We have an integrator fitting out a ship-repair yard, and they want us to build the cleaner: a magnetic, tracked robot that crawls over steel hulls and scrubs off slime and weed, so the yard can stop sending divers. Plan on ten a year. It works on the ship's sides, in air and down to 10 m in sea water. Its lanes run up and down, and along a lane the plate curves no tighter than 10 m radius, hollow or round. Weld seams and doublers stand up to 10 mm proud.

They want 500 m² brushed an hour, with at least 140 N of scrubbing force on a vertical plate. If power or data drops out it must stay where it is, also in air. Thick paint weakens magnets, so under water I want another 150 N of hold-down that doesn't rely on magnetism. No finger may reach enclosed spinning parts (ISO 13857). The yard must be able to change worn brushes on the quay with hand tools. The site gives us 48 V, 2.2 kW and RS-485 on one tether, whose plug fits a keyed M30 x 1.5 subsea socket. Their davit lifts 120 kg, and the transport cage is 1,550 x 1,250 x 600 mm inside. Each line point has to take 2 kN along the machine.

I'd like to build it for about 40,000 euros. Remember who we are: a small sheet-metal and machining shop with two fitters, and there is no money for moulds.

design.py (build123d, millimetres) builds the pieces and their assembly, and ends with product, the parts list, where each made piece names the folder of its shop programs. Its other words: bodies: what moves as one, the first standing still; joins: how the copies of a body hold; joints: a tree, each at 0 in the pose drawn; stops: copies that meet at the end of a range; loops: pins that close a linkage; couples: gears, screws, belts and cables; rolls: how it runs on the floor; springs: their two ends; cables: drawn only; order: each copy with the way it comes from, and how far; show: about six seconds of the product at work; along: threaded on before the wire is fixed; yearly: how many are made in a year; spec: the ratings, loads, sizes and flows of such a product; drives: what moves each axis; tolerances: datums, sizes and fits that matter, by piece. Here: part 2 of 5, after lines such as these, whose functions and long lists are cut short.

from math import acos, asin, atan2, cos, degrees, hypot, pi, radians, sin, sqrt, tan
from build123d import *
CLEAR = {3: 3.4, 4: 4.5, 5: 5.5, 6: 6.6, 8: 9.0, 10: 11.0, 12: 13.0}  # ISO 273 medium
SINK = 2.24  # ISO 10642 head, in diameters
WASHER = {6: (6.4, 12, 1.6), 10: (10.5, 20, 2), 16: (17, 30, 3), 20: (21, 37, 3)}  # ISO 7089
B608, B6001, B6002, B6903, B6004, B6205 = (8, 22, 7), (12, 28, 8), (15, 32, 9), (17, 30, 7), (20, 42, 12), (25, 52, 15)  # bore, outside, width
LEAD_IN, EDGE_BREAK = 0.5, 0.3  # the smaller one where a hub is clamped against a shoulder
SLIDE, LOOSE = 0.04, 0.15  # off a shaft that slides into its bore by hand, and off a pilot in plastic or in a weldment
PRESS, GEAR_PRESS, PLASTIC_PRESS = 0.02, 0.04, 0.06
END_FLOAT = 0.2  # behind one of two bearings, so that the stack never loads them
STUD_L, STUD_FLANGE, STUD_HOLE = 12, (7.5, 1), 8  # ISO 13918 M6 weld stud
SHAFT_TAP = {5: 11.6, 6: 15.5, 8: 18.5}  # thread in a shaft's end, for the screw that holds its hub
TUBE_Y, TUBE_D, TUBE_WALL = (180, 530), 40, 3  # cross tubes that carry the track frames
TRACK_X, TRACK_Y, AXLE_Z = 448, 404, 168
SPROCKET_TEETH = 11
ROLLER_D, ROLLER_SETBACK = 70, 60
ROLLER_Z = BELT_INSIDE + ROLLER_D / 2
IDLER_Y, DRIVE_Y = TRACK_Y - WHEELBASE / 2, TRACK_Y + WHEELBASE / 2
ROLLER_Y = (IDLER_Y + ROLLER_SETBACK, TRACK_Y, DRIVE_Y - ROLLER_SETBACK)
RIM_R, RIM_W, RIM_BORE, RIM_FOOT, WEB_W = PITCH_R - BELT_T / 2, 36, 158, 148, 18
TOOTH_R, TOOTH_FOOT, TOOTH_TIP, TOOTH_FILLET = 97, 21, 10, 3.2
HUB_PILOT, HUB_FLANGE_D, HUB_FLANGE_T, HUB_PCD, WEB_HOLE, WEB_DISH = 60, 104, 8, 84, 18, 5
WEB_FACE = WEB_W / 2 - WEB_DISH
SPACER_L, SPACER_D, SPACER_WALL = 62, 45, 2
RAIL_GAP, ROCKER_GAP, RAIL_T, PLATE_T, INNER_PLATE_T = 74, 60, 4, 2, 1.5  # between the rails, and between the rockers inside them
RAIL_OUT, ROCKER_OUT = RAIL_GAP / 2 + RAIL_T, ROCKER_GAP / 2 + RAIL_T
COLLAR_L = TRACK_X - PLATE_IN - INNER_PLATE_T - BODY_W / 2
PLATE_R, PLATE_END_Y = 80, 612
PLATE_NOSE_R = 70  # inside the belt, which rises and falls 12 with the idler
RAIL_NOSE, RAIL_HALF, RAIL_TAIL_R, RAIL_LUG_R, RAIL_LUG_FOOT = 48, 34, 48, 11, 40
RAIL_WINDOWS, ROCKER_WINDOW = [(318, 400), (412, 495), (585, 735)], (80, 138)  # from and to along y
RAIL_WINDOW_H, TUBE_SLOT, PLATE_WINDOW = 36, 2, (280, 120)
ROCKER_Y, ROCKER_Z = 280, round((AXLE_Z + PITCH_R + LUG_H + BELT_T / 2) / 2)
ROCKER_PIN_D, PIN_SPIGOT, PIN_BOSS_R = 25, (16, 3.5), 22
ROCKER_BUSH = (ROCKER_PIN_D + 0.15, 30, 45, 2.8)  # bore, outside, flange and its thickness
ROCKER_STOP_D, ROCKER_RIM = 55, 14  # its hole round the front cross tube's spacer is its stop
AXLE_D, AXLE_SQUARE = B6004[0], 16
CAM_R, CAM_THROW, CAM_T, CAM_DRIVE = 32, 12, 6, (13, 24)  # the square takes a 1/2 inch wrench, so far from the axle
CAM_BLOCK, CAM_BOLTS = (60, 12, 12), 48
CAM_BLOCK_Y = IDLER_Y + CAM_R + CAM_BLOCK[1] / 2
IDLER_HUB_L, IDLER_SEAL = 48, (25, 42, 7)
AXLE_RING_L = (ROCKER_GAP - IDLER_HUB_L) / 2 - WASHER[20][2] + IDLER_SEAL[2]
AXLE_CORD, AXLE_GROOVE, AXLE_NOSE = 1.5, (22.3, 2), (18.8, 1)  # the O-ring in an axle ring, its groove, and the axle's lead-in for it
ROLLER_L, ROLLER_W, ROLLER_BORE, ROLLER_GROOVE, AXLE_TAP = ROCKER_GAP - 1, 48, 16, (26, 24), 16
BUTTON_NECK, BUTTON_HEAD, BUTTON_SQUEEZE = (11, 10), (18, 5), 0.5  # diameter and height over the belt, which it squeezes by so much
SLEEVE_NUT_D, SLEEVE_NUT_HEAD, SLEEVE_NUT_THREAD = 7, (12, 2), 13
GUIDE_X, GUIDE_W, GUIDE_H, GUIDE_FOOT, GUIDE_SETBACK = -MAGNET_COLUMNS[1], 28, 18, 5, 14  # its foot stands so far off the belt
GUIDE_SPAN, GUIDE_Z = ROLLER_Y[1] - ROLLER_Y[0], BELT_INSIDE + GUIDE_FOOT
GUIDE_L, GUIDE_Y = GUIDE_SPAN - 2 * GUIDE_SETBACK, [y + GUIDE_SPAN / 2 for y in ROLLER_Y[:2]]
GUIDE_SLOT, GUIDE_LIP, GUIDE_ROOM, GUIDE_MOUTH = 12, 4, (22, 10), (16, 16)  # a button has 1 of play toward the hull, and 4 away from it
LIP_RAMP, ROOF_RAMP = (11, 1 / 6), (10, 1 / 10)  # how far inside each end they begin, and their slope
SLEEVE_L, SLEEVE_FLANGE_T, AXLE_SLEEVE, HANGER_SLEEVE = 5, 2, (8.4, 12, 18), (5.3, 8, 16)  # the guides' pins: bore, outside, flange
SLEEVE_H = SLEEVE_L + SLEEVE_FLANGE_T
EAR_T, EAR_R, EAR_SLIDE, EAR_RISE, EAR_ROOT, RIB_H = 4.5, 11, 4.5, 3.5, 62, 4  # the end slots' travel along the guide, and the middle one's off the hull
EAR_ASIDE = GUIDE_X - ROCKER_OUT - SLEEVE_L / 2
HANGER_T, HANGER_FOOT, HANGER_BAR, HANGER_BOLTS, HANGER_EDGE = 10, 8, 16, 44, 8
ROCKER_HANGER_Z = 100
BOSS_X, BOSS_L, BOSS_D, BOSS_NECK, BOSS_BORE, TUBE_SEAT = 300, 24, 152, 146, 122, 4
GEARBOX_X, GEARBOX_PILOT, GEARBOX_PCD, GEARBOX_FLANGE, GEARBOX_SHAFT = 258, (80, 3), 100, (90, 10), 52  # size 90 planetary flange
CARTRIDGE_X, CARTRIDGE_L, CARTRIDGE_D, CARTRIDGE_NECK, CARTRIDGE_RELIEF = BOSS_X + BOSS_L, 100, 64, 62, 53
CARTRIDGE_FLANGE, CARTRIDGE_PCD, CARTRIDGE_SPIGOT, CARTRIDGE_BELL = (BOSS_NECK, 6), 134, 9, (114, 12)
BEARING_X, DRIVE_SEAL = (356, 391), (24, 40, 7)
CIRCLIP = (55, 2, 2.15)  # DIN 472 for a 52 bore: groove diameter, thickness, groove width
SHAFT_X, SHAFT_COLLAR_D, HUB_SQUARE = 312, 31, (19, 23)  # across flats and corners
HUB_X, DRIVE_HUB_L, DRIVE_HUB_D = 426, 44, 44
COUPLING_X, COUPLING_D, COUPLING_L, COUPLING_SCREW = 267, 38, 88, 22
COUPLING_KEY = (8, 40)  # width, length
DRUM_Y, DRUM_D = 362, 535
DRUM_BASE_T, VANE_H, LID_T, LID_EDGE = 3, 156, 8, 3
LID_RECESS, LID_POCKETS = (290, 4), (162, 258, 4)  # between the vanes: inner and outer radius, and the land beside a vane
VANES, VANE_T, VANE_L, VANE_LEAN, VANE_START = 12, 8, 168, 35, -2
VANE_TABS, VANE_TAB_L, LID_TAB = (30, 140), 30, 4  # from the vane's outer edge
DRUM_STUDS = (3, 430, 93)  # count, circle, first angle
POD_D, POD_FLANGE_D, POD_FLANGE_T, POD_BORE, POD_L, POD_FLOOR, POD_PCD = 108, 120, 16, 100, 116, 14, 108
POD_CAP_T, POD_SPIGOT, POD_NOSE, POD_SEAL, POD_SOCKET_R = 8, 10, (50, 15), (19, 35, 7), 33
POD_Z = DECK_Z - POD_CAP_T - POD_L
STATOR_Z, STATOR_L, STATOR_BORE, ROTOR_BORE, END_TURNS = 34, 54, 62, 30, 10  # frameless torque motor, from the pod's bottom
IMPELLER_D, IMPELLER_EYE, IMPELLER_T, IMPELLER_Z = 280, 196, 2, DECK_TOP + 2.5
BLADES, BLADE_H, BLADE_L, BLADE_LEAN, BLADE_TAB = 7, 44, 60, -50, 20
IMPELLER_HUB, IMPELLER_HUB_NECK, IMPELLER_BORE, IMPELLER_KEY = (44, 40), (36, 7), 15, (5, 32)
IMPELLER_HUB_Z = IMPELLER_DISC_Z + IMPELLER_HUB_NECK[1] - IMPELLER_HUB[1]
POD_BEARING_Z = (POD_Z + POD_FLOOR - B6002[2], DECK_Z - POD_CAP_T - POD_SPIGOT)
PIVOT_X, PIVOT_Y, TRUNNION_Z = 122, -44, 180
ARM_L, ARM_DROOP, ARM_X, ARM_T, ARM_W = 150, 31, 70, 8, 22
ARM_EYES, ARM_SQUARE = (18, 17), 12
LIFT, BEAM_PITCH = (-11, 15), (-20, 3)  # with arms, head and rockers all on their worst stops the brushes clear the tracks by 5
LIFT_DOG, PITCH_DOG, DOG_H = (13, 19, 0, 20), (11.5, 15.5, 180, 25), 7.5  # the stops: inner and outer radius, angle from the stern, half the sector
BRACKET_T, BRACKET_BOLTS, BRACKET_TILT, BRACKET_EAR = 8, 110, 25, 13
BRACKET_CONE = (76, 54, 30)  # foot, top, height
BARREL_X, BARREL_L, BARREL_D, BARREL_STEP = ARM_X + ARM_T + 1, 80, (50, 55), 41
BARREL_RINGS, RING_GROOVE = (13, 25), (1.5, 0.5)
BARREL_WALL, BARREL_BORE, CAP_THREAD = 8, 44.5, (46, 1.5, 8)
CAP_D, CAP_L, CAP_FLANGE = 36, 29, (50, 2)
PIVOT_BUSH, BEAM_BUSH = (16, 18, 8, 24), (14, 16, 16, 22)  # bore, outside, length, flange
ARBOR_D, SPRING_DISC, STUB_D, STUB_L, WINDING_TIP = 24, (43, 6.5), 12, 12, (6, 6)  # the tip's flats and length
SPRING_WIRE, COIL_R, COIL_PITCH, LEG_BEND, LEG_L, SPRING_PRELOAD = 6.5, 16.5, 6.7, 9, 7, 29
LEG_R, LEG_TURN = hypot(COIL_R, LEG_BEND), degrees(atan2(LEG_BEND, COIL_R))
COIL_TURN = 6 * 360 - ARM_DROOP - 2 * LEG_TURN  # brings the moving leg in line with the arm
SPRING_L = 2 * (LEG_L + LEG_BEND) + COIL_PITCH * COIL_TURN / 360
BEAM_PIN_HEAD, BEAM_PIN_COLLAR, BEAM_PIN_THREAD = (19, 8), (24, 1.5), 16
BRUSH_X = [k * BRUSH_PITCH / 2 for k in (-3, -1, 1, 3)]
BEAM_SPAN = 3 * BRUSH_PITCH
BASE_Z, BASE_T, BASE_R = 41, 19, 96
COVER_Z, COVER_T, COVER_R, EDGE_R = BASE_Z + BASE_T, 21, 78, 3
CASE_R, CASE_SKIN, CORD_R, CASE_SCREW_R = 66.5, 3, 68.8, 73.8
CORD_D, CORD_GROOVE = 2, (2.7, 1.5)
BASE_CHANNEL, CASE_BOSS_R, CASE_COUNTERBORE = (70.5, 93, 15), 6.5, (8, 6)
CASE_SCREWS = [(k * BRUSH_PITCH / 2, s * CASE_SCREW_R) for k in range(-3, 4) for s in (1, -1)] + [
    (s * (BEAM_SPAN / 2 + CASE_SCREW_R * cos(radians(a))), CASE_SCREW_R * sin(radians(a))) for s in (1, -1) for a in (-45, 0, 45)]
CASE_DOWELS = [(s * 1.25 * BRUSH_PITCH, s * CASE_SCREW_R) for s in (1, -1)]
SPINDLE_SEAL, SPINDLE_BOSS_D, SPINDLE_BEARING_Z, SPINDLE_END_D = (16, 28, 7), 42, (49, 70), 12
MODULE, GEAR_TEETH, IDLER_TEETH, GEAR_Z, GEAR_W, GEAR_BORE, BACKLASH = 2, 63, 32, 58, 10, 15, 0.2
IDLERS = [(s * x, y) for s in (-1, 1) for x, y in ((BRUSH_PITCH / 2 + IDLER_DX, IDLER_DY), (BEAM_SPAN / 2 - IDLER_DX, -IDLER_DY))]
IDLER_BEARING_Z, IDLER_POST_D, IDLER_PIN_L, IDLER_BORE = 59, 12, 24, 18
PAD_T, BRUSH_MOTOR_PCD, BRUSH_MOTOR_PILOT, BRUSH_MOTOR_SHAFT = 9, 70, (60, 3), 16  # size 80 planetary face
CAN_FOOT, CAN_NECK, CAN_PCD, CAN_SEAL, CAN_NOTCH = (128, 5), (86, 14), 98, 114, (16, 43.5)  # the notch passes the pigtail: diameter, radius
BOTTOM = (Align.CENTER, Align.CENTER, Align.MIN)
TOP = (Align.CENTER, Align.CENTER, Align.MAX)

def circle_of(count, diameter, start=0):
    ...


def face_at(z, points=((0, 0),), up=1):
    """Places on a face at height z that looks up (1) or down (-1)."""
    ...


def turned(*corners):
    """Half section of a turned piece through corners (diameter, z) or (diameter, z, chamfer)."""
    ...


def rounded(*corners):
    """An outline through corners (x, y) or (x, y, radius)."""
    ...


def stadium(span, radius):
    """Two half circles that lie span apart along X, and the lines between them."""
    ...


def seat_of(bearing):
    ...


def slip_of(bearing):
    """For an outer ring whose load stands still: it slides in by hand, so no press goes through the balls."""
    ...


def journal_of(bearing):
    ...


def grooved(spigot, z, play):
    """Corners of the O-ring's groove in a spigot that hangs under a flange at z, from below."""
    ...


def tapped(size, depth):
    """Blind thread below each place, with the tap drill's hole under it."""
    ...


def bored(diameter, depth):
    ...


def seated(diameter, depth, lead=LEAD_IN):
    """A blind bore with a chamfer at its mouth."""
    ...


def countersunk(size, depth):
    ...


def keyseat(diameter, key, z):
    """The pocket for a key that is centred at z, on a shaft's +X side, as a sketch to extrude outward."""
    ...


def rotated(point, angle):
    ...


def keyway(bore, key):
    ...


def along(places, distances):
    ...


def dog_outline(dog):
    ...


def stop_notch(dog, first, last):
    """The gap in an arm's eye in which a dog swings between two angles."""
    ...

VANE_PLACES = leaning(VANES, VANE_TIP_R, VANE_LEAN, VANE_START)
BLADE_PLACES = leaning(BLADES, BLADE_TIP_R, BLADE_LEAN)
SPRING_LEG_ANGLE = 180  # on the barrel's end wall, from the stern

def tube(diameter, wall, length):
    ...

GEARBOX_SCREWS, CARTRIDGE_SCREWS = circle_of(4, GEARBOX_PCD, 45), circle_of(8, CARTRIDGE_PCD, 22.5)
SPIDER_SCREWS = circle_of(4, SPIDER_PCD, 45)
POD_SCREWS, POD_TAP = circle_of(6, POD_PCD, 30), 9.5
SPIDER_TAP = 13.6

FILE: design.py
def make_pod_cap():
    low, nose, seat = -POD_CAP_T - POD_SPIGOT, POD_NOSE[1], seat_of(B6004)
    with BuildPart() as cap:
        revolve(turned((seat, low, LEAD_IN), (POD_BORE - SLIDE, low, LEAD_IN), *grooved(POD_BORE, -POD_CAP_T, SLIDE), (POD_FLANGE_D, -POD_CAP_T), (POD_FLANGE_D, 0, LEAD_IN), (POD_NOSE[0], 0), (POD_NOSE[0], nose, LEAD_IN),
                       (POD_SEAL[1], nose, LEAD_IN), (POD_SEAL[1], nose - 2 * POD_SEAL[2]), (30, nose - 2 * POD_SEAL[2]), (30, low + B6004[2]), (seat, low + B6004[2])), Axis.Z)
        with Locations(*POD_SCREWS):
            countersunk(4, POD_CAP_T)
        with Locations(*SPIDER_SCREWS):
            tapped(6, SPIDER_TAP)
    return cap.part


IMPELLER_SHAFT_L = IMPELLER_HUB_Z + IMPELLER_HUB[1] - 0.5 - POD_BEARING_Z[0]
IMPELLER_KEY_Z = IMPELLER_HUB_Z + IMPELLER_HUB[1] / 2 - POD_BEARING_Z[0]
IMPELLER_LAND = (POD_BEARING_Z[1] + B6004[2] - POD_BEARING_Z[0], IMPELLER_HUB_Z - POD_BEARING_Z[0])


def impeller_shaft_profile(stock=0):
    """The seals' land is ground, and is thinner than the seat, so the bearing passes without touching it."""
    rotor, upper, (step, hub) = POD_Z + STATOR_Z - POD_BEARING_Z[0], POD_BEARING_Z[1] - POD_BEARING_Z[0], IMPELLER_LAND
    seat, end, foot, neck, land = ROTOR_BORE - SLIDE, IMPELLER_BORE - SLIDE, journal_of(B6002), journal_of(B6004), POD_SEAL[0] + 2 * stock
    return turned((0, 0), (foot, 0, LEAD_IN), (foot, B6002[2]), (20, B6002[2]), (20, rotor - 4), (35, rotor - 4), (35, rotor), (seat, rotor), (seat, upper - 1, LEAD_IN), (26, upper - 1),
                  (26, upper), (neck, upper), (neck, step - LEAD_IN), (land, step - stock), (land, hub, EDGE_BREAK + stock), (end, hub), (end, IMPELLER_SHAFT_L, LEAD_IN), (0, IMPELLER_SHAFT_L))


def make_impeller_shaft():
    with BuildPart() as shaft:
        revolve(impeller_shaft_profile(), Axis.Z)
        extrude(keyseat(IMPELLER_BORE, IMPELLER_KEY, IMPELLER_KEY_Z), 10, mode=Mode.SUBTRACT)
        with Locations((0, 0, IMPELLER_SHAFT_L)):
            tapped(6, SHAFT_TAP[6])
    return shaft.part


def make_impeller_hub():
    (outside, length), (neck, neck_length) = IMPELLER_HUB, IMPELLER_HUB_NECK
    with BuildPart() as hub:
        revolve(turned((IMPELLER_BORE, 0, EDGE_BREAK), (outside, 0, LEAD_IN), (outside, length - neck_length), (neck, length - neck_length), (neck, length, LEAD_IN), (IMPELLER_BORE, length)), Axis.Z)
        keyway(IMPELLER_BORE, IMPELLER_KEY)
    return hub.part


def slotted_disc(outside, inside, thickness, slots, slot, holes=()):
    with BuildPart() as disc:
        with BuildSketch():
            Circle(outside / 2)
            Circle(inside / 2, mode=Mode.SUBTRACT)
            with Locations(*slots):
                Rectangle(slot[0] + 0.2, slot[1] + 0.2, mode=Mode.SUBTRACT)
            for place in holes:
                with Locations(place):
                    Circle(STUD_HOLE / 2, mode=Mode.SUBTRACT)
        extrude(amount=thickness)
    return disc.part


def make_impeller_disc():
    return slotted_disc(IMPELLER_D, IMPELLER_HUB_NECK[0] + 0.2, IMPELLER_T, along(BLADE_PLACES, [BLADE_L / 2]), (BLADE_TAB, IMPELLER_T))


def make_impeller_shroud():
    return slotted_disc(IMPELLER_D, IMPELLER_EYE, IMPELLER_T, along(BLADE_PLACES, [BLADE_L / 2]), (BLADE_TAB, IMPELLER_T))


def make_blade():
    with BuildPart() as blade:
        with BuildSketch():
            Rectangle(BLADE_L, BLADE_H, align=Align.MIN)
            with Locations((BLADE_L / 2, BLADE_H / 2)):
                Rectangle(BLADE_TAB, BLADE_H + 2 * IMPELLER_T)
        extrude(amount=IMPELLER_T)
    return blade.part


def make_drum_base():
    return slotted_disc(DRUM_D, IMPELLER_D + 10, DRUM_BASE_T, along(VANE_PLACES, VANE_TABS), (VANE_TAB_L, VANE_T), circle_of(*DRUM_STUDS))


def make_vane():
    with BuildPart() as vane:
        with BuildSketch():
            Rectangle(VANE_L, VANE_H, align=Align.MIN)
            with Locations(*[(x, -DRUM_BASE_T + 0.2) for x in VANE_TABS]):
                Rectangle(VANE_TAB_L, VANE_H + DRUM_BASE_T + LID_TAB - 0.4, align=(Align.CENTER, Align.MIN))
        extrude(amount=VANE_T)
    return vane.part


def lid_pockets():
    inner, outer, land = LID_POCKETS
    with BuildSketch() as pockets:
        Circle(outer)
        Circle(inner, mode=Mode.SUBTRACT)
        with Locations(*along(VANE_PLACES, [VANE_L / 2])):
            Rectangle(VANE_L + 2 * VANE_TAB_L, VANE_T + 2 * land, mode=Mode.SUBTRACT)
        fillet(pockets.vertices(), 9)
    return pockets.sketch


def make_drum_lid():
    with BuildPart() as lid:
        Cylinder(DRUM_D / 2, LID_T, align=BOTTOM)
        fillet(lid.edges().sort_by(Axis.Z)[-1], LID_EDGE)
        with BuildSketch():  # mortises for the vanes
            with Locations(*along(VANE_PLACES, VANE_TABS)):
                SlotCenterToCenter(VANE_TAB_L, VANE_T + 0.2)
        extrude(amount=LID_TAB, mode=Mode.SUBTRACT)
        with Locations(*face_at(0, up=-1)):
            bored(*LID_RECESS)
        extrude(lid_pockets(), LID_RECESS[1], (0, 0, 1), mode=Mode.SUBTRACT)
    return lid.part


# ================================================================ track frames and drives
BLOCK_SCREWS = [(CAM_BLOCK_Y, AXLE_Z + s * CAM_BOLTS / 2) for s in (1, -1)]
HANGER_SCREWS, ROCKER_SCREWS = ([(y, z + s * HANGER_BOLTS / 2) for s in (1, -1)] for y, z in ((GUIDE_Y[1], AXLE_Z), (GUIDE_Y[0], ROCKER_HANGER_Z)))


def roller_lug(y):
    low = ROLLER_Z - RAIL_LUG_R
    return rounded((y - RAIL_LUG_FOOT, AXLE_Z - RAIL_HALF), (y - RAIL_LUG_R, low, 10), (y + RAIL_LUG_R, low, 10), (y + RAIL_LUG_FOOT, AXLE_Z - RAIL_HALF))


def make_rail():
    """Carries the rocker's pin and the stern roller, and leads the belt's pull back to the bearing cartridge."""
    nose = TUBE_Y[0] - RAIL_HALF
    with BuildPart() as rail:
        with BuildSketch():
            with Locations(((nose + DRIVE_Y) / 2, AXLE_Z)):
                RectangleRounded(DRIVE_Y - nose, 2 * RAIL_HALF, 20)
            with Locations((DRIVE_Y, AXLE_Z)):
                Circle(RAIL_TAIL_R)
            add(roller_lug(ROLLER_Y[2]))
            with Locations((ROCKER_Y, ROCKER_Z)):
                Circle(PIN_BOSS_R)
                Circle(PIN_SPIGOT[0] / 2, mode=Mode.SUBTRACT)
            with Locations((ROLLER_Y[2], ROLLER_Z)):
                Circle(AXLE_SLEEVE[0] / 2, mode=Mode.SUBTRACT)
            with Locations((ROLLER_Y[2], (ROLLER_Z + AXLE_Z) / 2)):
                Circle(RAIL_WINDOW_H / 2, mode=Mode.SUBTRACT)
            with Locations((DRIVE_Y, AXLE_Z)):
                Circle(CARTRIDGE_D / 2 + 0.3, mode=Mode.SUBTRACT)
            with Locations(*[(y, AXLE_Z) for y in TUBE_Y]):
                SlotCenterToCenter(TUBE_SLOT, TUBE_D + 0.4, mode=Mode.SUBTRACT)
            for first, last in RAIL_WINDOWS:
                with Locations(((first + last) / 2, AXLE_Z)):
                    SlotOverall(last - first, RAIL_WINDOW_H, mode=Mode.SUBTRACT)
            with Locations(*HANGER_SCREWS):
                Circle(CLEAR[5] / 2, mode=Mode.SUBTRACT)
        extrude(amount=RAIL_T)
    return rail.part


def rocker_outline():
    """Without the bush's seat, which is bored."""
    nose, (front, middle, _), (tube, _) = IDLER_Y - RAIL_NOSE, ROLLER_Y, TUBE_Y
    (hanger, low), eye = ROCKER_SCREWS[1], ROCKER_BUSH[1] / 2 + ROCKER_RIM
    with BuildSketch() as outline:
        add(rounded((nose, AXLE_Z + RAIL_HALF, 8), (nose, AXLE_Z - RAIL_HALF, 8), (tube - RAIL_HALF, AXLE_Z - RAIL_HALF), (hanger - 14, low - 10, 14), (hanger + 14, low - 10),
                    (middle + 8, ROLLER_Z - RAIL_LUG_R - 2, 10), (middle + 14, ROLLER_Z + 4, 10), (ROCKER_Y + 14, ROCKER_Z + eye, eye), (tube + 14, AXLE_Z + RAIL_HALF)))
        add(roller_lug(front))
        with Locations((tube, AXLE_Z)):
            Circle(ROCKER_STOP_D / 2 + ROCKER_RIM)
            Circle(ROCKER_STOP_D / 2, mode=Mode.SUBTRACT)
        with Locations((IDLER_Y, AXLE_Z)):
            SlotCenterToCenter(2 * CAM_THROW, AXLE_D + 0.2, mode=Mode.SUBTRACT)
        with Locations((sum(ROCKER_WINDOW) / 2, AXLE_Z)):
            SlotOverall(ROCKER_WINDOW[1] - ROCKER_WINDOW[0], RAIL_WINDOW_H, mode=Mode.SUBTRACT)
        with Locations((front, (ROLLER_Z + AXLE_Z) / 2)):
            Circle(RAIL_WINDOW_H / 2, mode=Mode.SUBTRACT)
        add(rounded((hanger + 22, low + 2, 8), (middle - 34, ROLLER_Z + 14, 5), (ROCKER_Y + 38, ROCKER_Z - 12, 8), (hanger + 22, ROCKER_HANGER_Z, 8)), mode=Mode.SUBTRACT)
        with Locations((front, ROLLER_Z), (middle, ROLLER_Z)):
            Circle(AXLE_SLEEVE[0] / 2, mode=Mode.SUBTRACT)
        with Locations(*BLOCK_SCREWS, *ROCKER_SCREWS):
            Circle(CLEAR[5] / 2, mode=Mode.SUBTRACT)
    return outline.sketch


def make_rocker():
    """Two of these, with a hanger and three axles between them, swing on a pin between the rails."""
    with BuildPart() as rocker:
        extrude(rocker_outline(), RAIL_T)
        with Locations((ROCKER_Y, ROCKER_Z)):
            Hole(ROCKER_BUSH[1] / 2)
    return rocker.part


def make_rocker_bush():
    """Runs wet; it bears 34 MPa in a skid turn, and its flange takes the side load to the rail."""
    bore, outside, flange, thick = ROCKER_BUSH
    with BuildPart() as bush:
        revolve(turned((bore, -RAIL_T), (outside + PLASTIC_PRESS, -RAIL_T, EDGE_BREAK), (outside + PLASTIC_PRESS, 0), (flange, 0), (flange, thick), (bore, thick)), Axis.Z)
    return bush.part


def make_rocker_pin():
    """Its spigots stand in the rails, which two screws clamp on its shoulders."""
    (spigot, length), half = PIN_SPIGOT, RAIL_GAP / 2
    side = lambda s: [(0, s * (half + length)), (spigot - SLIDE, s * (half + length), LEAD_IN), (spigot - SLIDE, s * half), (ROCKER_PIN_D, s * half, LEAD_IN)]
    with BuildPart() as pin:
        revolve(turned(*side(-1), *side(1)[::-1]), Axis.Z)
        with Locations(*face_at(half + length), *face_at(-half - length, up=-1)):
            tapped(8, AXLE_TAP)
    return pin.part


def track_plate(thickness):
    """Both long edges taper toward the bow, so one plate fits either side."""
    with BuildPart() as plate:
        with BuildSketch():
            with Locations((IDLER_Y, 0)):
                Circle(PLATE_NOSE_R)
            add(rounded((IDLER_Y, -PLATE_NOSE_R), (PLATE_END_Y, -PLATE_R, 8), (PLATE_END_Y, PLATE_R, 8), (IDLER_Y, PLATE_NOSE_R)))
        extrude(amount=thickness)
    return plate.part


def make_inner_plate():
    with BuildPart() as plate:
        add(track_plate(INNER_PLATE_T))
        with BuildSketch():
            with Locations((TUBE_Y[0], 0)):
                Circle(TUBE_D / 2 + 0.2)
            with Locations((TUBE_Y[1], 0)):
                SlotCenterToCenter(TUBE_SLOT, TUBE_D + 0.4)
            with Locations((sum(TUBE_Y) / 2, 0)):
                RectangleRounded(*PLATE_WINDOW, 20)
        extrude(amount=INNER_PLATE_T, mode=Mode.SUBTRACT)
    return plate.part


PLATE_SCREWS, PLATE_HOLE = [(y, 0) for y in TUBE_Y], 5.2


def make_outer_plate():
    """A cover: two screws take it off, and bare the idler's cam."""
    with BuildPart() as plate:
        add(track_plate(PLATE_T))
        with Locations(*face_at(PLATE_T, PLATE_SCREWS)):
            CounterSinkHole(PLATE_HOLE / 2, SINK * 4 / 2, counter_sink_angle=90)
    return plate.part


def make_spacer():
    return tube(SPACER_D, SPACER_WALL, SPACER_L)


def make_rail_spacer():
    return tube(SPACER_D, SPACER_WALL, RAIL_GAP)


def make_collar():
    """Faced to suit the welded body, so that the cap clamps the stack as it meets the tube's end."""
    return tube(SPACER_D, SPACER_WALL, COLLAR_L)


SPROCKET_SCREWS, WEB_HOLES = circle_of(6, HUB_PCD), circle_of(SPROCKET_TEETH, (HUB_FLANGE_D + RIM_FOOT) / 2, 180 / SPROCKET_TEETH)


def make_sprocket():
    """The same wheel drives at the stern and idles at the bow; the belt rides on its rim, with the teeth in the windows."""
    with BuildSketch() as teeth:
        Circle(RIM_R)
        with PolarLocations(0, SPROCKET_TEETH):
            add(rounded((RIM_R - 3, -TOOTH_FOOT / 2 - 1), (TOOTH_R, -TOOTH_TIP / 2, 4), (TOOTH_R, TOOTH_TIP / 2, 4), (RIM_R - 3, TOOTH_FOOT / 2 + 1)))
        fillet([v for v in teeth.vertices() if abs(hypot(v.X, v.Y) - RIM_R) < 0.01], TOOTH_FILLET)
        Circle(RIM_R - 5, mode=Mode.SUBTRACT)
    with BuildPart() as sprocket:
        revolve(turned((HUB_PILOT, -WEB_W / 2, LEAD_IN), (RIM_FOOT, -WEB_W / 2), (RIM_BORE, -RIM_W / 2), (2 * RIM_R, -RIM_W / 2, 1), (2 * RIM_R, RIM_W / 2, 1),
                       (RIM_BORE, RIM_W / 2), (RIM_FOOT, WEB_FACE), (HUB_PILOT, WEB_FACE)), Axis.Z)
        extrude(teeth.sketch, WEB_W / 2, both=True)
        with Locations(*SPROCKET_SCREWS):
            Hole(CLEAR[6] / 2)
        with Locations(*WEB_HOLES):
            Hole(WEB_HOLE / 2)
    return sprocket.part


def hub_flange():
    """Corners of the flange and the pilot that carry a sprocket."""
    return (HUB_FLANGE_D, -WEB_W / 2 - HUB_FLANGE_T, LEAD_IN), (HUB_FLANGE_D, -WEB_W / 2, LEAD_IN), (HUB_PILOT - LOOSE, -WEB_W / 2)


HUB_PILOT_HOLE = HUB_SQUARE[0] + 0.3


def drive_hub_profile():
    half = DRIVE_HUB_L / 2
    return turned((HUB_PILOT_HOLE, -half, EDGE_BREAK), (DRIVE_HUB_D, -half, LEAD_IN), (DRIVE_HUB_D, -WEB_W / 2 - HUB_FLANGE_T), *hub_flange(), (HUB_PILOT - LOOSE, WEB_FACE, LEAD_IN),
                  (DRIVE_HUB_D, WEB_FACE), (DRIVE_HUB_D, half, LEAD_IN), (HUB_PILOT_HOLE, half))


def make_drive_hub():
    """It sits on the shaft's square, whose flanks bear 66 MPa at the drive's peak."""
    with BuildPart() as hub:
        revolve(drive_hub_profile(), Axis.Z)
        Box(HUB_SQUARE[0], HUB_SQUARE[0], DRIVE_HUB_L, mode=Mode.SUBTRACT)
        with Locations(*SPROCKET_SCREWS):
            Hole(6 / 2)
    return hub.part


IDLER_SEAT = IDLER_HUB_L / 2 - IDLER_SEAL[2] - B6004[2]

def make_idler_hub():
    half, outside, seat = IDLER_HUB_L / 2, HUB_PILOT - LOOSE, seat_of(B6004)
    with BuildPart() as hub:
        revolve(turned((seat, -half, LEAD_IN), (outside, -half, LEAD_IN), (outside, -WEB_W / 2 - HUB_FLANGE_T), *hub_flange(), (outside, half, LEAD_IN), (seat, half, LEAD_IN),
                       (seat, IDLER_SEAT), (36, IDLER_SEAT), (36, -IDLER_SEAT), (seat, -IDLER_SEAT)), Axis.Z)
        with Locations(*SPROCKET_SCREWS):
            Hole(6 / 2)
    return hub.part


AXLE_HALF, AXLE_FLATS = ROCKER_OUT + CAM_T - 0.5, ROCKER_OUT - 0.5


def idler_axle_profile():
    """Its ends are thinner, so the rings' O-rings pass the squares and ride up a cone."""
    shank, (nose, cone) = AXLE_D - SLIDE / 2, AXLE_NOSE
    side = lambda s: [(0, s * AXLE_HALF), (nose, s * AXLE_HALF, LEAD_IN), (nose, s * AXLE_FLATS), (shank, s * (AXLE_FLATS - cone))]
    return turned(*side(-1), *side(1)[::-1])


def make_idler_axle():
    """A cam sits on each square end. The outer screw clamps cams, rockers, rings and bearings: that holds the setting, and ties the rockers together."""
    with BuildPart() as axle:
        revolve(idler_axle_profile(), Axis.Z)
        with BuildSketch(Plane.XY.offset(AXLE_FLATS), Plane.XY.offset(-AXLE_HALF)):
            Circle(AXLE_D)
            Rectangle(AXLE_SQUARE - SLIDE, AXLE_SQUARE - SLIDE, mode=Mode.SUBTRACT)
        extrude(amount=AXLE_HALF - AXLE_FLATS, mode=Mode.SUBTRACT)
        with Locations(*face_at(AXLE_HALF), *face_at(-AXLE_HALF, up=-1)):
            tapped(8, AXLE_TAP)
    return axle.part


def make_idler_cam():
    """A wrench in the outer cam turns both against their blocks, and so tensions the belt with the wheel square."""
    square, reach = CAM_DRIVE
    with BuildPart() as cam:
        with BuildSketch():
            with Locations((0, CAM_THROW)):
                Circle(CAM_R)
            RectangleRounded(AXLE_SQUARE + 0.2, AXLE_SQUARE + 0.2, 1.5, mode=Mode.SUBTRACT)
            with Locations((0, reach)):
                RectangleRounded(square, square, 1, mode=Mode.SUBTRACT)
        extrude(amount=CAM_T)
    return cam.part


def make_axle_ring():
    """One lies between the idler's bearings and one outside each, where the lip seal runs on it and an O-ring in its groove seals it on the axle."""
    bore, (groove, width), middle = AXLE_D + 0.1, AXLE_GROOVE, AXLE_RING_L / 2
    with BuildPart() as ring:
        revolve(turned((bore, 0), (IDLER_SEAL[0], 0, LEAD_IN), (IDLER_SEAL[0], AXLE_RING_L, LEAD_IN), (bore, AXLE_RING_L),
                       (bore, middle + width / 2), (groove, middle + width / 2), (groove, middle - width / 2), (bore, middle - width / 2)), Axis.Z)
    return ring.part


def make_cam_block():
    with BuildPart() as block:
        Box(*CAM_BLOCK, align=BOTTOM)
        with GridLocations(CAM_BOLTS, 0, 2, 1):
            Hole(5 / 2)
    return block.part


BUTTON_BORE, BUTTON_TOP = SLEEVE_NUT_D + 0.1, BUTTON_NECK[1] + BUTTON_HEAD[1]
BUTTON_SEAT = (SLEEVE_NUT_HEAD[0] + 0.2, BUTTON_TOP - SLEEVE_NUT_HEAD[1])


def make_guide_button():
    """Sits on the sleeve nut of each inner magnet, whose length sets its height; along the ground run its head slides in a guide. If it turns, the nut doesn't."""
    (neck, low), head, (seat, floor) = BUTTON_NECK, BUTTON_HEAD[0], BUTTON_SEAT
    with BuildPart() as button:
        revolve(turned((BUTTON_BORE, -BUTTON_SQUEEZE), (neck, -BUTTON_SQUEEZE), (neck, low), (head, low, 1), (head, BUTTON_TOP, 1), (seat, BUTTON_TOP), (seat, floor), (BUTTON_BORE, floor)), Axis.Z)
    return button.part


GUIDE_ROOF, EAR_Z, EAR_END = GUIDE_LIP + GUIDE_ROOM[1], ROLLER_Z - GUIDE_Z, GUIDE_SPAN / 2 + EAR_SLIDE + EAR_R
EAR_TOP, EAR_FACE = EAR_Z + EAR_RISE + HANGER_SLEEVE[2] / 2 + 1, Plane.XZ.offset(EAR_T / 2 - EAR_ASIDE)


def guide_mouth(run_out=0):
    """The funnel at the +X end, drawn on so far past it."""
    wide, deep = GUIDE_MOUTH
    end, half = GUIDE_L / 2 + run_out, wide / 2 + run_out * (wide - GUIDE_SLOT) / 2 / deep
    return rounded((end, half), (GUIDE_L / 2 - deep, GUIDE_SLOT / 2, 4), (GUIDE_L / 2 - deep, -GUIDE_SLOT / 2, 4), (end, -half))


def rib_outline():
    """Along the guide and off its foot: an ear at each axle, and one at the hanger."""
    half, valley, neck = GUIDE_SPAN / 2, GUIDE_H + RIB_H, HANGER_SLEEVE[2] / 2 + 1
    side = [(GUIDE_L / 2, GUIDE_H), (GUIDE_L / 2, EAR_Z - EAR_R), (EAR_END, EAR_Z - EAR_R, EAR_R - 1), (EAR_END, EAR_Z + EAR_R, EAR_R - 1), (half - EAR_R, EAR_Z + EAR_R, EAR_R),
            (half - EAR_ROOT, valley, 20), (3 * neck, valley, 8), (neck, EAR_TOP, neck - 1)]
    return rounded(*side, *[(-x, *rest) for x, *rest in side[::-1]])


def ear_slots():
    with BuildSketch() as slots:
        with Locations((0, EAR_Z)):
            SlotCenterToCenter(2 * EAR_RISE, HANGER_SLEEVE[1] + 0.2, rotation=90)
            with GridLocations(GUIDE_SPAN, 0, 2, 1):
                SlotCenterToCenter(2 * EAR_SLIDE, AXLE_SLEEVE[1] + 0.2)
    return slots.sketch


def make_guide():
    """A T-slot rail from one roller's axle to the next. Its lips bring the magnets' pull into the frame, and its sides keep the belt under the rollers.
    The rib stands aside, so the ears of two guides pass at the middle axle. Its mouths take in a button that comes 4 low, 6 high or 2.5 aside."""
    with BuildPart() as guide:
        Box(GUIDE_L, GUIDE_W, GUIDE_H, align=BOTTOM)
        Box(GUIDE_L, GUIDE_SLOT, GUIDE_LIP, align=BOTTOM, mode=Mode.SUBTRACT)
        with Locations((0, 0, GUIDE_LIP)):
            Box(GUIDE_L, *GUIDE_ROOM, align=BOTTOM, mode=Mode.SUBTRACT)
        with BuildSketch():
            with PolarLocations(0, 2):
                add(guide_mouth())
        extrude(amount=GUIDE_LIP, mode=Mode.SUBTRACT)
        for end in (1, -1):
            for z, way, (inside, slope) in ((GUIDE_LIP, -1, LIP_RAMP), (GUIDE_ROOF, 1, ROOF_RAMP)):
                cutter = Pos(end * (GUIDE_L / 2 - inside + GUIDE_ROOM[0] / 2), 0, z) * stadium(GUIDE_ROOM[0], GUIDE_ROOM[0] / 2)
                extrude(cutter, inside + GUIDE_ROOM[0], (end, 0, way * slope), mode=Mode.SUBTRACT)
        extrude(EAR_FACE * (rib_outline() - ear_slots()), EAR_T, (0, 1, 0))
    return guide.part


def sleeve(size):
    """Clamped by its screw; a guide's ear slides on it, under its flange."""
    bore, outside, flange = size
    with BuildPart() as pin:
        revolve(turned((bore, 0), (outside, 0, EDGE_BREAK), (outside, SLEEVE_L), (flange, SLEEVE_L), (flange, SLEEVE_H, EDGE_BREAK), (bore, SLEEVE_H)), Axis.Z)
    return pin.part


def make_axle_sleeve():
    return sleeve(AXLE_SLEEVE)


def make_hanger_sleeve():
    return sleeve(HANGER_SLEEVE)


HANGER_TAP, HANGER, ROCKER_HANGER = 12, (RAIL_GAP, AXLE_Z), (ROCKER_GAP, ROCKER_HANGER_Z)  # width, and height of the screws' middle


def hanger_outline(gap, z):
    """Across the track and off the hull."""
    half, inner, top, knee = gap / 2, gap / 2 - HANGER_BAR, z + HANGER_BOLTS / 2 + HANGER_EDGE, z - HANGER_BOLTS / 2 - HANGER_EDGE
    sole, ankle = ROLLER_Z - HANGER_FOOT, ROLLER_Z + HANGER_FOOT
    side = [(half + RAIL_T, sole), (half + RAIL_T, ankle), (half, ankle + RAIL_T), (half, top, 4)]
    with BuildSketch() as outline:
        add(rounded(*side, *[(-x, *rest) for x, *rest in side[::-1]]))
        with Locations((0, z)):
            RectangleRounded(2 * inner, HANGER_BOLTS - HANGER_EDGE, 5, mode=Mode.SUBTRACT)
        if knee - ankle > HANGER_BAR:
            with Locations((0, (knee + ankle) / 2)):
                RectangleRounded(2 * inner, knee - ankle, 8, mode=Mode.SUBTRACT)
    return outline.sketch


def hanger_taps(gap, z):
    """Where, and the way out."""
    return [((s * x, at), (s, 0)) for s in (1, -1) for x, at in ((gap / 2 + RAIL_T, ROLLER_Z), (gap / 2, z - HANGER_BOLTS / 2), (gap / 2, z + HANGER_BOLTS / 2))]


def hanger(gap, z):
    """A bulkhead between two rails or rockers; its foot takes the side load of two guides."""
    with BuildPart() as bulkhead:
        extrude(hanger_outline(gap, z), HANGER_T)
        with Locations(*[Plane((*at, HANGER_T / 2), z_dir=(*way, 0)) for at, way in hanger_taps(gap, z)]):
            tapped(5, HANGER_TAP)
    return bulkhead.part


def make_hanger():
    return hanger(*HANGER)


def make_rocker_hanger():
    return hanger(*ROCKER_HANGER)


def make_roller():
    """Runs wet on its axle; the groove lets the clips and the sprockets' teeth pass, and the guides pass beside it."""
    half, rim, (hub, width) = ROLLER_L / 2, ROLLER_W / 2, ROLLER_GROOVE
    side = lambda s: [(ROLLER_BORE, s * half, LEAD_IN), (hub, s * half), (hub, s * rim), (ROLLER_D, s * rim, 1.5), (ROLLER_D, s * width / 2), (hub, s * width / 2)]
    with BuildPart() as roller:
        revolve(turned(*side(-1), *side(1)[::-1]), Axis.Z)
    return roller.part


def make_roller_axle():
    half, diameter = ROCKER_GAP / 2, ROLLER_BORE - 0.15
    with BuildPart() as axle:
        revolve(turned((0, -half), (diameter, -half, LEAD_IN), (diameter, half, LEAD_IN), (0, half)), Axis.Z)
        with Locations(*face_at(half), *face_at(-half, up=-1)):
            tapped(8, AXLE_TAP)
    return axle.part


BELL_Z, CLIP_Z, CARTRIDGE_SEAT = GEARBOX_X - CARTRIDGE_X, BEARING_X[0] - CARTRIDGE_X - END_FLOAT, BEARING_X[1] + B6205[2] - CARTRIDGE_X


def cartridge_profile():
    (flange, thick), (bell, lip), (pilot, deep) = CARTRIDGE_FLANGE, CARTRIDGE_BELL, GEARBOX_PILOT
    bore, mouth, groove, seals = slip_of(B6205), pilot + 0.3, CLIP_Z - CIRCLIP[2], CARTRIDGE_L - 2 * DRIVE_SEAL[2]
    return turned((mouth, BELL_Z, LEAD_IN), (bell, BELL_Z, 1), (bell, BELL_Z + lip), (CARTRIDGE_NECK, BELL_Z + lip), (CARTRIDGE_NECK, -CARTRIDGE_SPIGOT), (BOSS_BORE - LOOSE, -CARTRIDGE_SPIGOT, 1),
                  *grooved(BOSS_BORE, 0, LOOSE), (flange, 0, LEAD_IN), (flange, thick, LEAD_IN), (CARTRIDGE_D, thick), (CARTRIDGE_D, CARTRIDGE_L, 1), (DRIVE_SEAL[1], CARTRIDGE_L, LEAD_IN),
                  (DRIVE_SEAL[1], seals), (36, seals), (36, CARTRIDGE_SEAT), (bore, CARTRIDGE_SEAT), (bore, CLIP_Z), (CIRCLIP[0], CLIP_Z), (CIRCLIP[0], groove), (bore, groove),
                  (bore, groove - 4), (CARTRIDGE_RELIEF, groove - 4 - LEAD_IN), (CARTRIDGE_RELIEF, BELL_Z + deep + 1, 1), (mouth, BELL_Z + deep + 1))


def make_cartridge():
    """Two 6205 bearings and two lip seals with grease between them. The gearmotor bolts to its bell, and centres itself on the coupling before its screws are tightened."""
    with BuildPart() as cartridge:
        revolve(cartridge_profile(), Axis.Z)
        with Locations(*face_at(CARTRIDGE_FLANGE[1], CARTRIDGE_SCREWS)):
            bored(CLEAR[5], CARTRIDGE_FLANGE[1])
        with Locations(*face_at(BELL_Z, GEARBOX_SCREWS, -1)):
            bored(6, CARTRIDGE_BELL[1])
    return cartridge.part


DRIVE_SHAFT_L = HUB_X + DRIVE_HUB_L - 0.5 - SHAFT_X
SHAFT_KEY = (B6205[0], COUPLING_KEY, COUPLING_KEY[1] / 2 + 2)  # seat, key, where
DRIVE_LAND = (BEARING_X[1] + B6205[2] - SHAFT_X, HUB_X - SHAFT_X)


def drive_shaft_profile(stock=0):
    """The seals' land is ground, and is thinner than the seats, so the outer bearing passes without touching it."""
    first, second, (step, hub) = BEARING_X[0] - SHAFT_X, BEARING_X[1] - SHAFT_X, DRIVE_LAND
    tail, seat, land, end = B6205[0] - SLIDE / 2, journal_of(B6205), DRIVE_SEAL[0] + 2 * stock, HUB_SQUARE[1]
    return turned((0, 0), (tail, 0, 1), (tail, first - 1), (seat, first), (seat, first + B6205[2]), (SHAFT_COLLAR_D, first + B6205[2]), (SHAFT_COLLAR_D, second), (seat, second),
                  (seat, step - LEAD_IN), (land, step - stock), (land, hub, EDGE_BREAK + stock), (end, hub), (end, DRIVE_SHAFT_L, 2), (0, DRIVE_SHAFT_L))


def make_drive_shaft():
    with BuildPart() as shaft:
        revolve(drive_shaft_profile(), Axis.Z)
        extrude(keyseat(*SHAFT_KEY), 10, mode=Mode.SUBTRACT)
        with BuildSketch(Plane.XY.offset(DRIVE_LAND[1])):
            Circle(HUB_SQUARE[1])
            Rectangle(HUB_SQUARE[0] - SLIDE, HUB_SQUARE[0] - SLIDE, mode=Mode.SUBTRACT)
        extrude(amount=DRIVE_HUB_L, mode=Mode.SUBTRACT)
        with Locations((0, 0, DRIVE_SHAFT_L)):
            tapped(8, SHAFT_TAP[8])
    return shaft.part


COUPLING_BORE = B6205[0] + SLIDE


def make_coupling():
    with BuildPart() as coupling:
        revolve(turned((COUPLING_BORE, 0, LEAD_IN), (COUPLING_D, 0, 1), (COUPLING_D, COUPLING_L, 1), (COUPLING_BORE, COUPLING_L, 1)), Axis.Z)
        keyway(B6205[0], COUPLING_KEY)
        with Locations(Plane((0, COUPLING_D / 2, COUPLING_SCREW), z_dir=(0, 1, 0))):
            bored(6, COUPLING_D / 2)
    return coupling.part


# ================================================================ arms
BRACKET_HOLES = circle_of(2, BRACKET_BOLTS, 90 + BRACKET_TILT)
SADDLE_STEP = BARREL_X + BARREL_STEP - PIVOT_X


def make_pivot_bracket():
    """A slanted two-bolt flange with a cone on it, in whose saddle the barrel is welded."""
    foot, top, height = BRACKET_CONE
    middle = foot / 2 + 1
    lean = asin((middle - BRACKET_EAR) / (BRACKET_BOLTS / 2))
    side = [(middle * sin(lean), middle * cos(lean)), (BRACKET_BOLTS / 2 + BRACKET_EAR * sin(lean), BRACKET_EAR * cos(lean))]
    with BuildPart() as bracket:
        with BuildSketch():
            Circle(middle)
            with Locations(*BRACKET_HOLES):
                Circle(BRACKET_EAR)
            with PolarLocations(0, 2, 90 + BRACKET_TILT):
                add(rounded(*side, *[(x, -y) for x, y in side[::-1]]))
        extrude(amount=BRACKET_T)
        with Locations((0, 0, BRACKET_T)):
            Cone(foot / 2, top / 2, height - BRACKET_T, align=BOTTOM)
        with Locations(*BRACKET_HOLES):
            Hole(CLEAR[10] / 2)
        with Locations(Plane((SADDLE_STEP, 0, -PIVOT_Y), z_dir=(1, 0, 0))):
            Cylinder(BARREL_D[0] / 2, foot, align=TOP, mode=Mode.SUBTRACT)
            Cylinder(BARREL_D[1] / 2, foot, align=BOTTOM, mode=Mode.SUBTRACT)
    return bracket.part


LEG_HOLE, BARREL_THREAD_Z = SPRING_WIRE + 0.2, BARREL_L - CAP_THREAD[2] - 2.5


def barrel_profile():
    """As turned, with the boss that the dog is milled from."""
    boss, (wide, deep) = 2 * LIFT_DOG[1] + 1, RING_GROOVE
    rings = [(BARREL_D[0] - 2 * deep * down, z + wide * along) for z in BARREL_RINGS for down, along in ((0, 0), (1, 0), (1, 1), (0, 1))]
    return turned((PIVOT_BUSH[1], -DOG_H), (boss, -DOG_H), (boss, 0), (BARREL_D[0], 0, 1.5), *rings, (BARREL_D[0], BARREL_STEP), (BARREL_D[1], BARREL_STEP, 1), (BARREL_D[1], BARREL_L, 1.5),
                  (BARREL_BORE, BARREL_L, 1.2), (BARREL_BORE, BARREL_WALL), (PIVOT_BUSH[1], BARREL_WALL, LEAD_IN))


def make_barrel():
    """Holds the torsion spring, packed in waterproof grease; one leg stands in its end wall, opposite the dog that stops the arm."""
    with BuildPart() as barrel:
        revolve(barrel_profile(), Axis.Z)
        with BuildSketch():
            Circle(BARREL_D[0] / 2)
            add(dog_outline(LIFT_DOG), mode=Mode.SUBTRACT)
        extrude(amount=-DOG_H, mode=Mode.SUBTRACT)
        with Locations((0, 0, BARREL_L)):
            bored(CAP_THREAD[0], BARREL_L - BARREL_THREAD_Z)
        with Locations(*face_at(0, [rotated((LEG_R, 0), SPRING_LEG_ANGLE)], -1)):
            bored(LEG_HOLE, BARREL_WALL)
    return barrel.part


def make_barrel_cap():
    """Closes the barrel, and is the outer bearing of the pivot shaft."""
    (thread, _, length), (flange, thick) = CAP_THREAD, CAP_FLANGE
    with BuildPart() as cap:
        revolve(turned((0, STUB_L + 1 - length), (STUB_D, STUB_L + 1 - length), (STUB_D, -length, LEAD_IN), (thread, -length, 1), (thread, -2), (thread - 2, -2), (thread - 2, 0), (flange, 0),
                       (flange, thick, LEAD_IN), (CAP_D, thick), (CAP_D, CAP_L), (0, CAP_L)), Axis.Z)
        fillet(cap.edges().sort_by(Axis.Z)[-1], 12)
    return cap.part


PIVOT_THREAD_L, PIVOT_JOURNAL = 15, PIVOT_BUSH[0] - 0.06
SPRING_DISC_Z = round(BARREL_X + 1 + SPRING_L - LEG_L + 0.1) - ARM_X


def leg_slot():
    return Pos(LEG_R + 4.5, 0, SPRING_DISC_Z) * stadium(10, LEG_HOLE / 2)


PIVOT_TIP = -PIVOT_THREAD_L - WINDING_TIP[1]


def pivot_shaft_profile():
    arbor, (disc, thick), stub = BARREL_X + BARREL_WALL + 1 - ARM_X, SPRING_DISC, STUB_D - 0.1
    end = SPRING_DISC_Z + thick
    return turned((0, PIVOT_TIP), (8, PIVOT_TIP, LEAD_IN), (8, -PIVOT_THREAD_L), (10, -PIVOT_THREAD_L, 0.8), (10, -2), (8, -2), (8, 0.5), (PIVOT_JOURNAL, 0.5, 1.5), (PIVOT_JOURNAL, arbor),
                  (ARBOR_D, arbor), (ARBOR_D, SPRING_DISC_Z), (disc, SPRING_DISC_Z), (disc, end, LEAD_IN), (stub, end), (stub, end + STUB_L, LEAD_IN), (0, end + STUB_L))


def make_pivot_shaft():
    """The spring's moving leg lies in the slot of its disc; the arm sits on its square, and a key on its tip winds it."""
    with BuildPart() as shaft:
        revolve(pivot_shaft_profile(), Axis.Z)
        for z, flats, length in ((0, ARM_SQUARE - SLIDE, ARM_T), (PIVOT_TIP, *WINDING_TIP)):
            with BuildSketch(Plane.XY.offset(z)):
                Circle(ARBOR_D / 2)
                Rectangle(flats, flats, mode=Mode.SUBTRACT)
            extrude(amount=length, mode=Mode.SUBTRACT)
        extrude(leg_slot(), SPRING_DISC[1], (0, 0, 1), mode=Mode.SUBTRACT)
    return shaft.part


def torsion_spring(hand):
    """Wound so that lifting the arm tightens it; hand is 1 for a right-hand coil. Both legs lie along the axis."""
    first = SPRING_LEG_ANGLE + hand * LEG_TURN
    foot = Vector(COIL_R, 0, LEG_L + LEG_BEND).rotate(Axis.Z, first)
    with BuildPart() as spring:
        with BuildLine() as wire:
            coil = Edge.make_helix(COIL_PITCH, COIL_PITCH * COIL_TURN / 360, COIL_R, lefthand=hand < 0).rotate(Axis.Z, first).translate((0, 0, foot.Z))
            add(coil)
            for end, way in ((0, -1), (1, 1)):
                heading, leg = (coil % end) * way, Vector(0, 0, way)
                knee = coil @ end + (Vector(heading.X, heading.Y).normalized() + leg) * LEG_BEND
                Bezier(coil @ end, coil @ end + heading * 0.55 * LEG_BEND, knee - leg * 0.55 * LEG_BEND, knee)
                Line(knee, knee + leg * LEG_L)
        with BuildSketch(Plane.XY):
            with Locations(rotated((LEG_R, 0), SPRING_LEG_ANGLE)):
                Circle(SPRING_WIRE / 2)
        sweep(path=wire.wire())
    return spring.part


def make_left_hand_spring():
    return torsion_spring(-1)


def make_right_hand_spring():
    return torsion_spring(1)


ARM_ANGLE, BROACH_PILOT = 180 + ARM_DROOP, ARM_SQUARE + 0.3


def arm_outline():
    with BuildSketch() as outline:
        Circle(ARM_EYES[0])
        Rectangle(ARM_L, ARM_W, align=(Align.MIN, Align.CENTER))
        with Locations((ARM_L, 0)):
            Circle(ARM_EYES[1])
        fillet([v for v in outline.vertices() if abs(abs(v.Y) - ARM_W / 2) < 0.01], 20)
        add(stop_notch(LIFT_DOG, *[a - ARM_ANGLE for a in LIFT]), mode=Mode.SUBTRACT)
        with Locations((ARM_L, 0)):
            add(stop_notch(PITCH_DOG, *[a - ARM_ANGLE for a in BEAM_PITCH]), mode=Mode.SUBTRACT)
    return outline.sketch


def make_arm():
    with BuildPart() as arm:
        extrude(arm_outline(), ARM_T)
        Hole(BROACH_PILOT / 2)
        Box(ARM_SQUARE, ARM_SQUARE, ARM_T, align=BOTTOM, mode=Mode.SUBTRACT)
        with Locations((ARM_L, 0)):
            Hole(BEAM_PIN_THREAD / 2)
    return arm.part


BEAM_PIN_NECK = WASHER[16][2]
BEAM_PIN_FOOT = BEAM_PIN_NECK + ARM_T
BEAM_PIN_L, BEAM_PIN_TOP = BEAM_PIN_FOOT + BEAM_BUSH[2] + 1, BEAM_PIN_COLLAR[1] + BEAM_PIN_HEAD[1]


def beam_pin_profile():
    nose, neck, collar = BEAM_BUSH[0] - 0.06, BEAM_PIN_THREAD - 2, BEAM_PIN_COLLAR[0]
    return turned((0, -BEAM_PIN_L), (nose, -BEAM_PIN_L, 1), (nose, -BEAM_PIN_FOOT), (BEAM_PIN_THREAD, -BEAM_PIN_FOOT, 0.8), (BEAM_PIN_THREAD, -BEAM_PIN_NECK), (neck, -BEAM_PIN_NECK),
                  (neck, 0), (collar, 0), (collar, BEAM_PIN_TOP, 2), (0, BEAM_PIN_TOP))


def make_beam_pin():
    """Screwed tight into the steel arm; its nose runs in the trunnion's long bush."""
    flats, high = BEAM_PIN_HEAD
    with BuildPart() as pin:
        revolve(beam_pin_profile(), Axis.Z)
        with BuildSketch(Plane.XY.offset(BEAM_PIN_COLLAR[1])):
            Circle(flats)
            RegularPolygon(flats / 2, 6, major_radius=False, mode=Mode.SUBTRACT)
        extrude(amount=high, mode=Mode.SUBTRACT)
    return pin.part


# ================================================================ brush head
SPINDLES = [(x, 0) for x in BRUSH_X]
BASE_SEAT, BASE_BOSS, BASE_POST = SPINDLE_BEARING_Z[0] - BASE_Z, SPINDLE_BEARING_Z[0] + B6903[2] - BASE_Z, IDLER_BEARING_Z - BASE_Z
SEAL_LIP_D, SEAL_LEAD_IN, PIN_IN_POST, POST_FOOT_D, CASE_DOWEL_D, CASE_DOWEL_IN = 25, 0.8, 12, 20, 4, 8


def base_channel():
    """Under the rim, round the bosses of the screws and dowels."""
    inner, outer, _ = BASE_CHANNEL
    with BuildSketch() as wall:
        add(stadium(BEAM_SPAN, inner))
        with Locations(*CASE_SCREWS, *CASE_DOWELS):
            Circle(CASE_BOSS_R)
        fillet([v for v in wall.vertices() if abs(hypot(max(abs(v.X) - BEAM_SPAN / 2, 0), v.Y) - inner) < 0.01], 6)
    return stadium(BEAM_SPAN, outer) - wall.sketch


def make_beam_base():
    """Lower half of the gear case."""
    with BuildPart() as base:
        extrude(stadium(BEAM_SPAN, BASE_R), BASE_T)
        fillet(base.edges().group_by(Axis.Z)[-1], EDGE_R)
        extrude(Pos(0, 0, CASE_SKIN) * stadium(BEAM_SPAN, CASE_R), BASE_T, mode=Mode.SUBTRACT)
        extrude(Pos(0, 0, BASE_T) * (stadium(BEAM_SPAN, CORD_R + CORD_GROOVE[0] / 2) - stadium(BEAM_SPAN, CORD_R - CORD_GROOVE[0] / 2)), CORD_GROOVE[1], (0, 0, -1), mode=Mode.SUBTRACT)
        extrude(base_channel(), BASE_CHANNEL[2], (0, 0, 1), mode=Mode.SUBTRACT)
        with Locations(*SPINDLES):  # bearing bosses
            Cylinder(SPINDLE_BOSS_D / 2, BASE_BOSS, align=BOTTOM)
            Hole(SEAL_LIP_D / 2)
        with Locations(*face_at(BASE_BOSS, SPINDLES)):
            seated(slip_of(B6903), B6903[2])
        with Locations(*face_at(0, SPINDLES, -1)):
            seated(*SPINDLE_SEAL[1:], SEAL_LEAD_IN)
        with Locations(*IDLERS):  # posts for the idler gears
            Cylinder(POST_FOOT_D / 2, BASE_BOSS, align=BOTTOM)
            Cylinder(IDLER_POST_D / 2, BASE_POST, align=BOTTOM)
        with Locations(*face_at(BASE_POST, IDLERS)):
            seated(B608[0], PIN_IN_POST, EDGE_BREAK)
        with Locations(*face_at(0, CASE_SCREWS, -1)):
            CounterBoreHole(CLEAR[4] / 2, CASE_COUNTERBORE[0] / 2, CASE_COUNTERBORE[1])
        with Locations(*face_at(BASE_T, CASE_DOWELS)):
            seated(CASE_DOWEL_D, CASE_DOWEL_IN, EDGE_BREAK)
    return base.part


COVER_CEILING, COVER_BOSS, COVER_PEG = COVER_T - CASE_SKIN, SPINDLE_BEARING_Z[1] - COVER_Z, IDLER_BEARING_Z + B608[2] + 0.2 - COVER_Z
PAD_L, PAD_HOLE, COVER_BOSS_D, COVER_RELIEF, CASE_TAP, BREATHER_D, BREATHER_Y = 132, 40, 40, (20, 0.5), 8.2, 4, 47
BRUSH_MOTOR_SCREWS, CAN_SCREWS = circle_of(4, BRUSH_MOTOR_PCD, 45), circle_of(6, CAN_PCD)
PEG_HOLE, PEG_FOOT = (B608[0] + 0.4, 7), (26, GEAR_Z + GEAR_W + 0.5 - COVER_Z)  # ISO 273 fine: the idlers' pins stand in the base, and don't place the cover
UPPER_SEAT = B6001[1] + 0.05  # its play takes up what the two halves differ by
SEAT_POSITION = 0.11  # the zone of each spindle's seat in either half, from the dowels
DOWEL_SLOT = (1, CASE_DOWEL_IN + 1)  # the second dowel's travel in the cover, and the slot's depth
SLOT_ANGLE = degrees(atan2(CASE_DOWELS[0][1] - CASE_DOWELS[1][1], CASE_DOWELS[0][0] - CASE_DOWELS[1][0]))
SLOT_FLANK = tuple(Vector(CASE_DOWELS[1]) + Vector(rotated((0, CASE_DOWEL_D / 2), SLOT_ANGLE)))[:2]


def dowel_slot(stock=0):
    """It points at the first dowel: that one places the cover, and the second only keeps it from turning."""
    return Pos(*CASE_DOWELS[1]) * Rot(0, 0, SLOT_ANGLE) * stadium(DOWEL_SLOT[0], CASE_DOWEL_D / 2 - stock)


def cover_rooms():
    with BuildSketch() as rooms:
        add(stadium(BEAM_SPAN, CASE_R))
        Rectangle(PAD_L, 2 * COVER_R, mode=Mode.SUBTRACT)
        fillet([v for v in rooms.vertices() if abs(v.X) < PAD_L], 9)
    return rooms.sketch
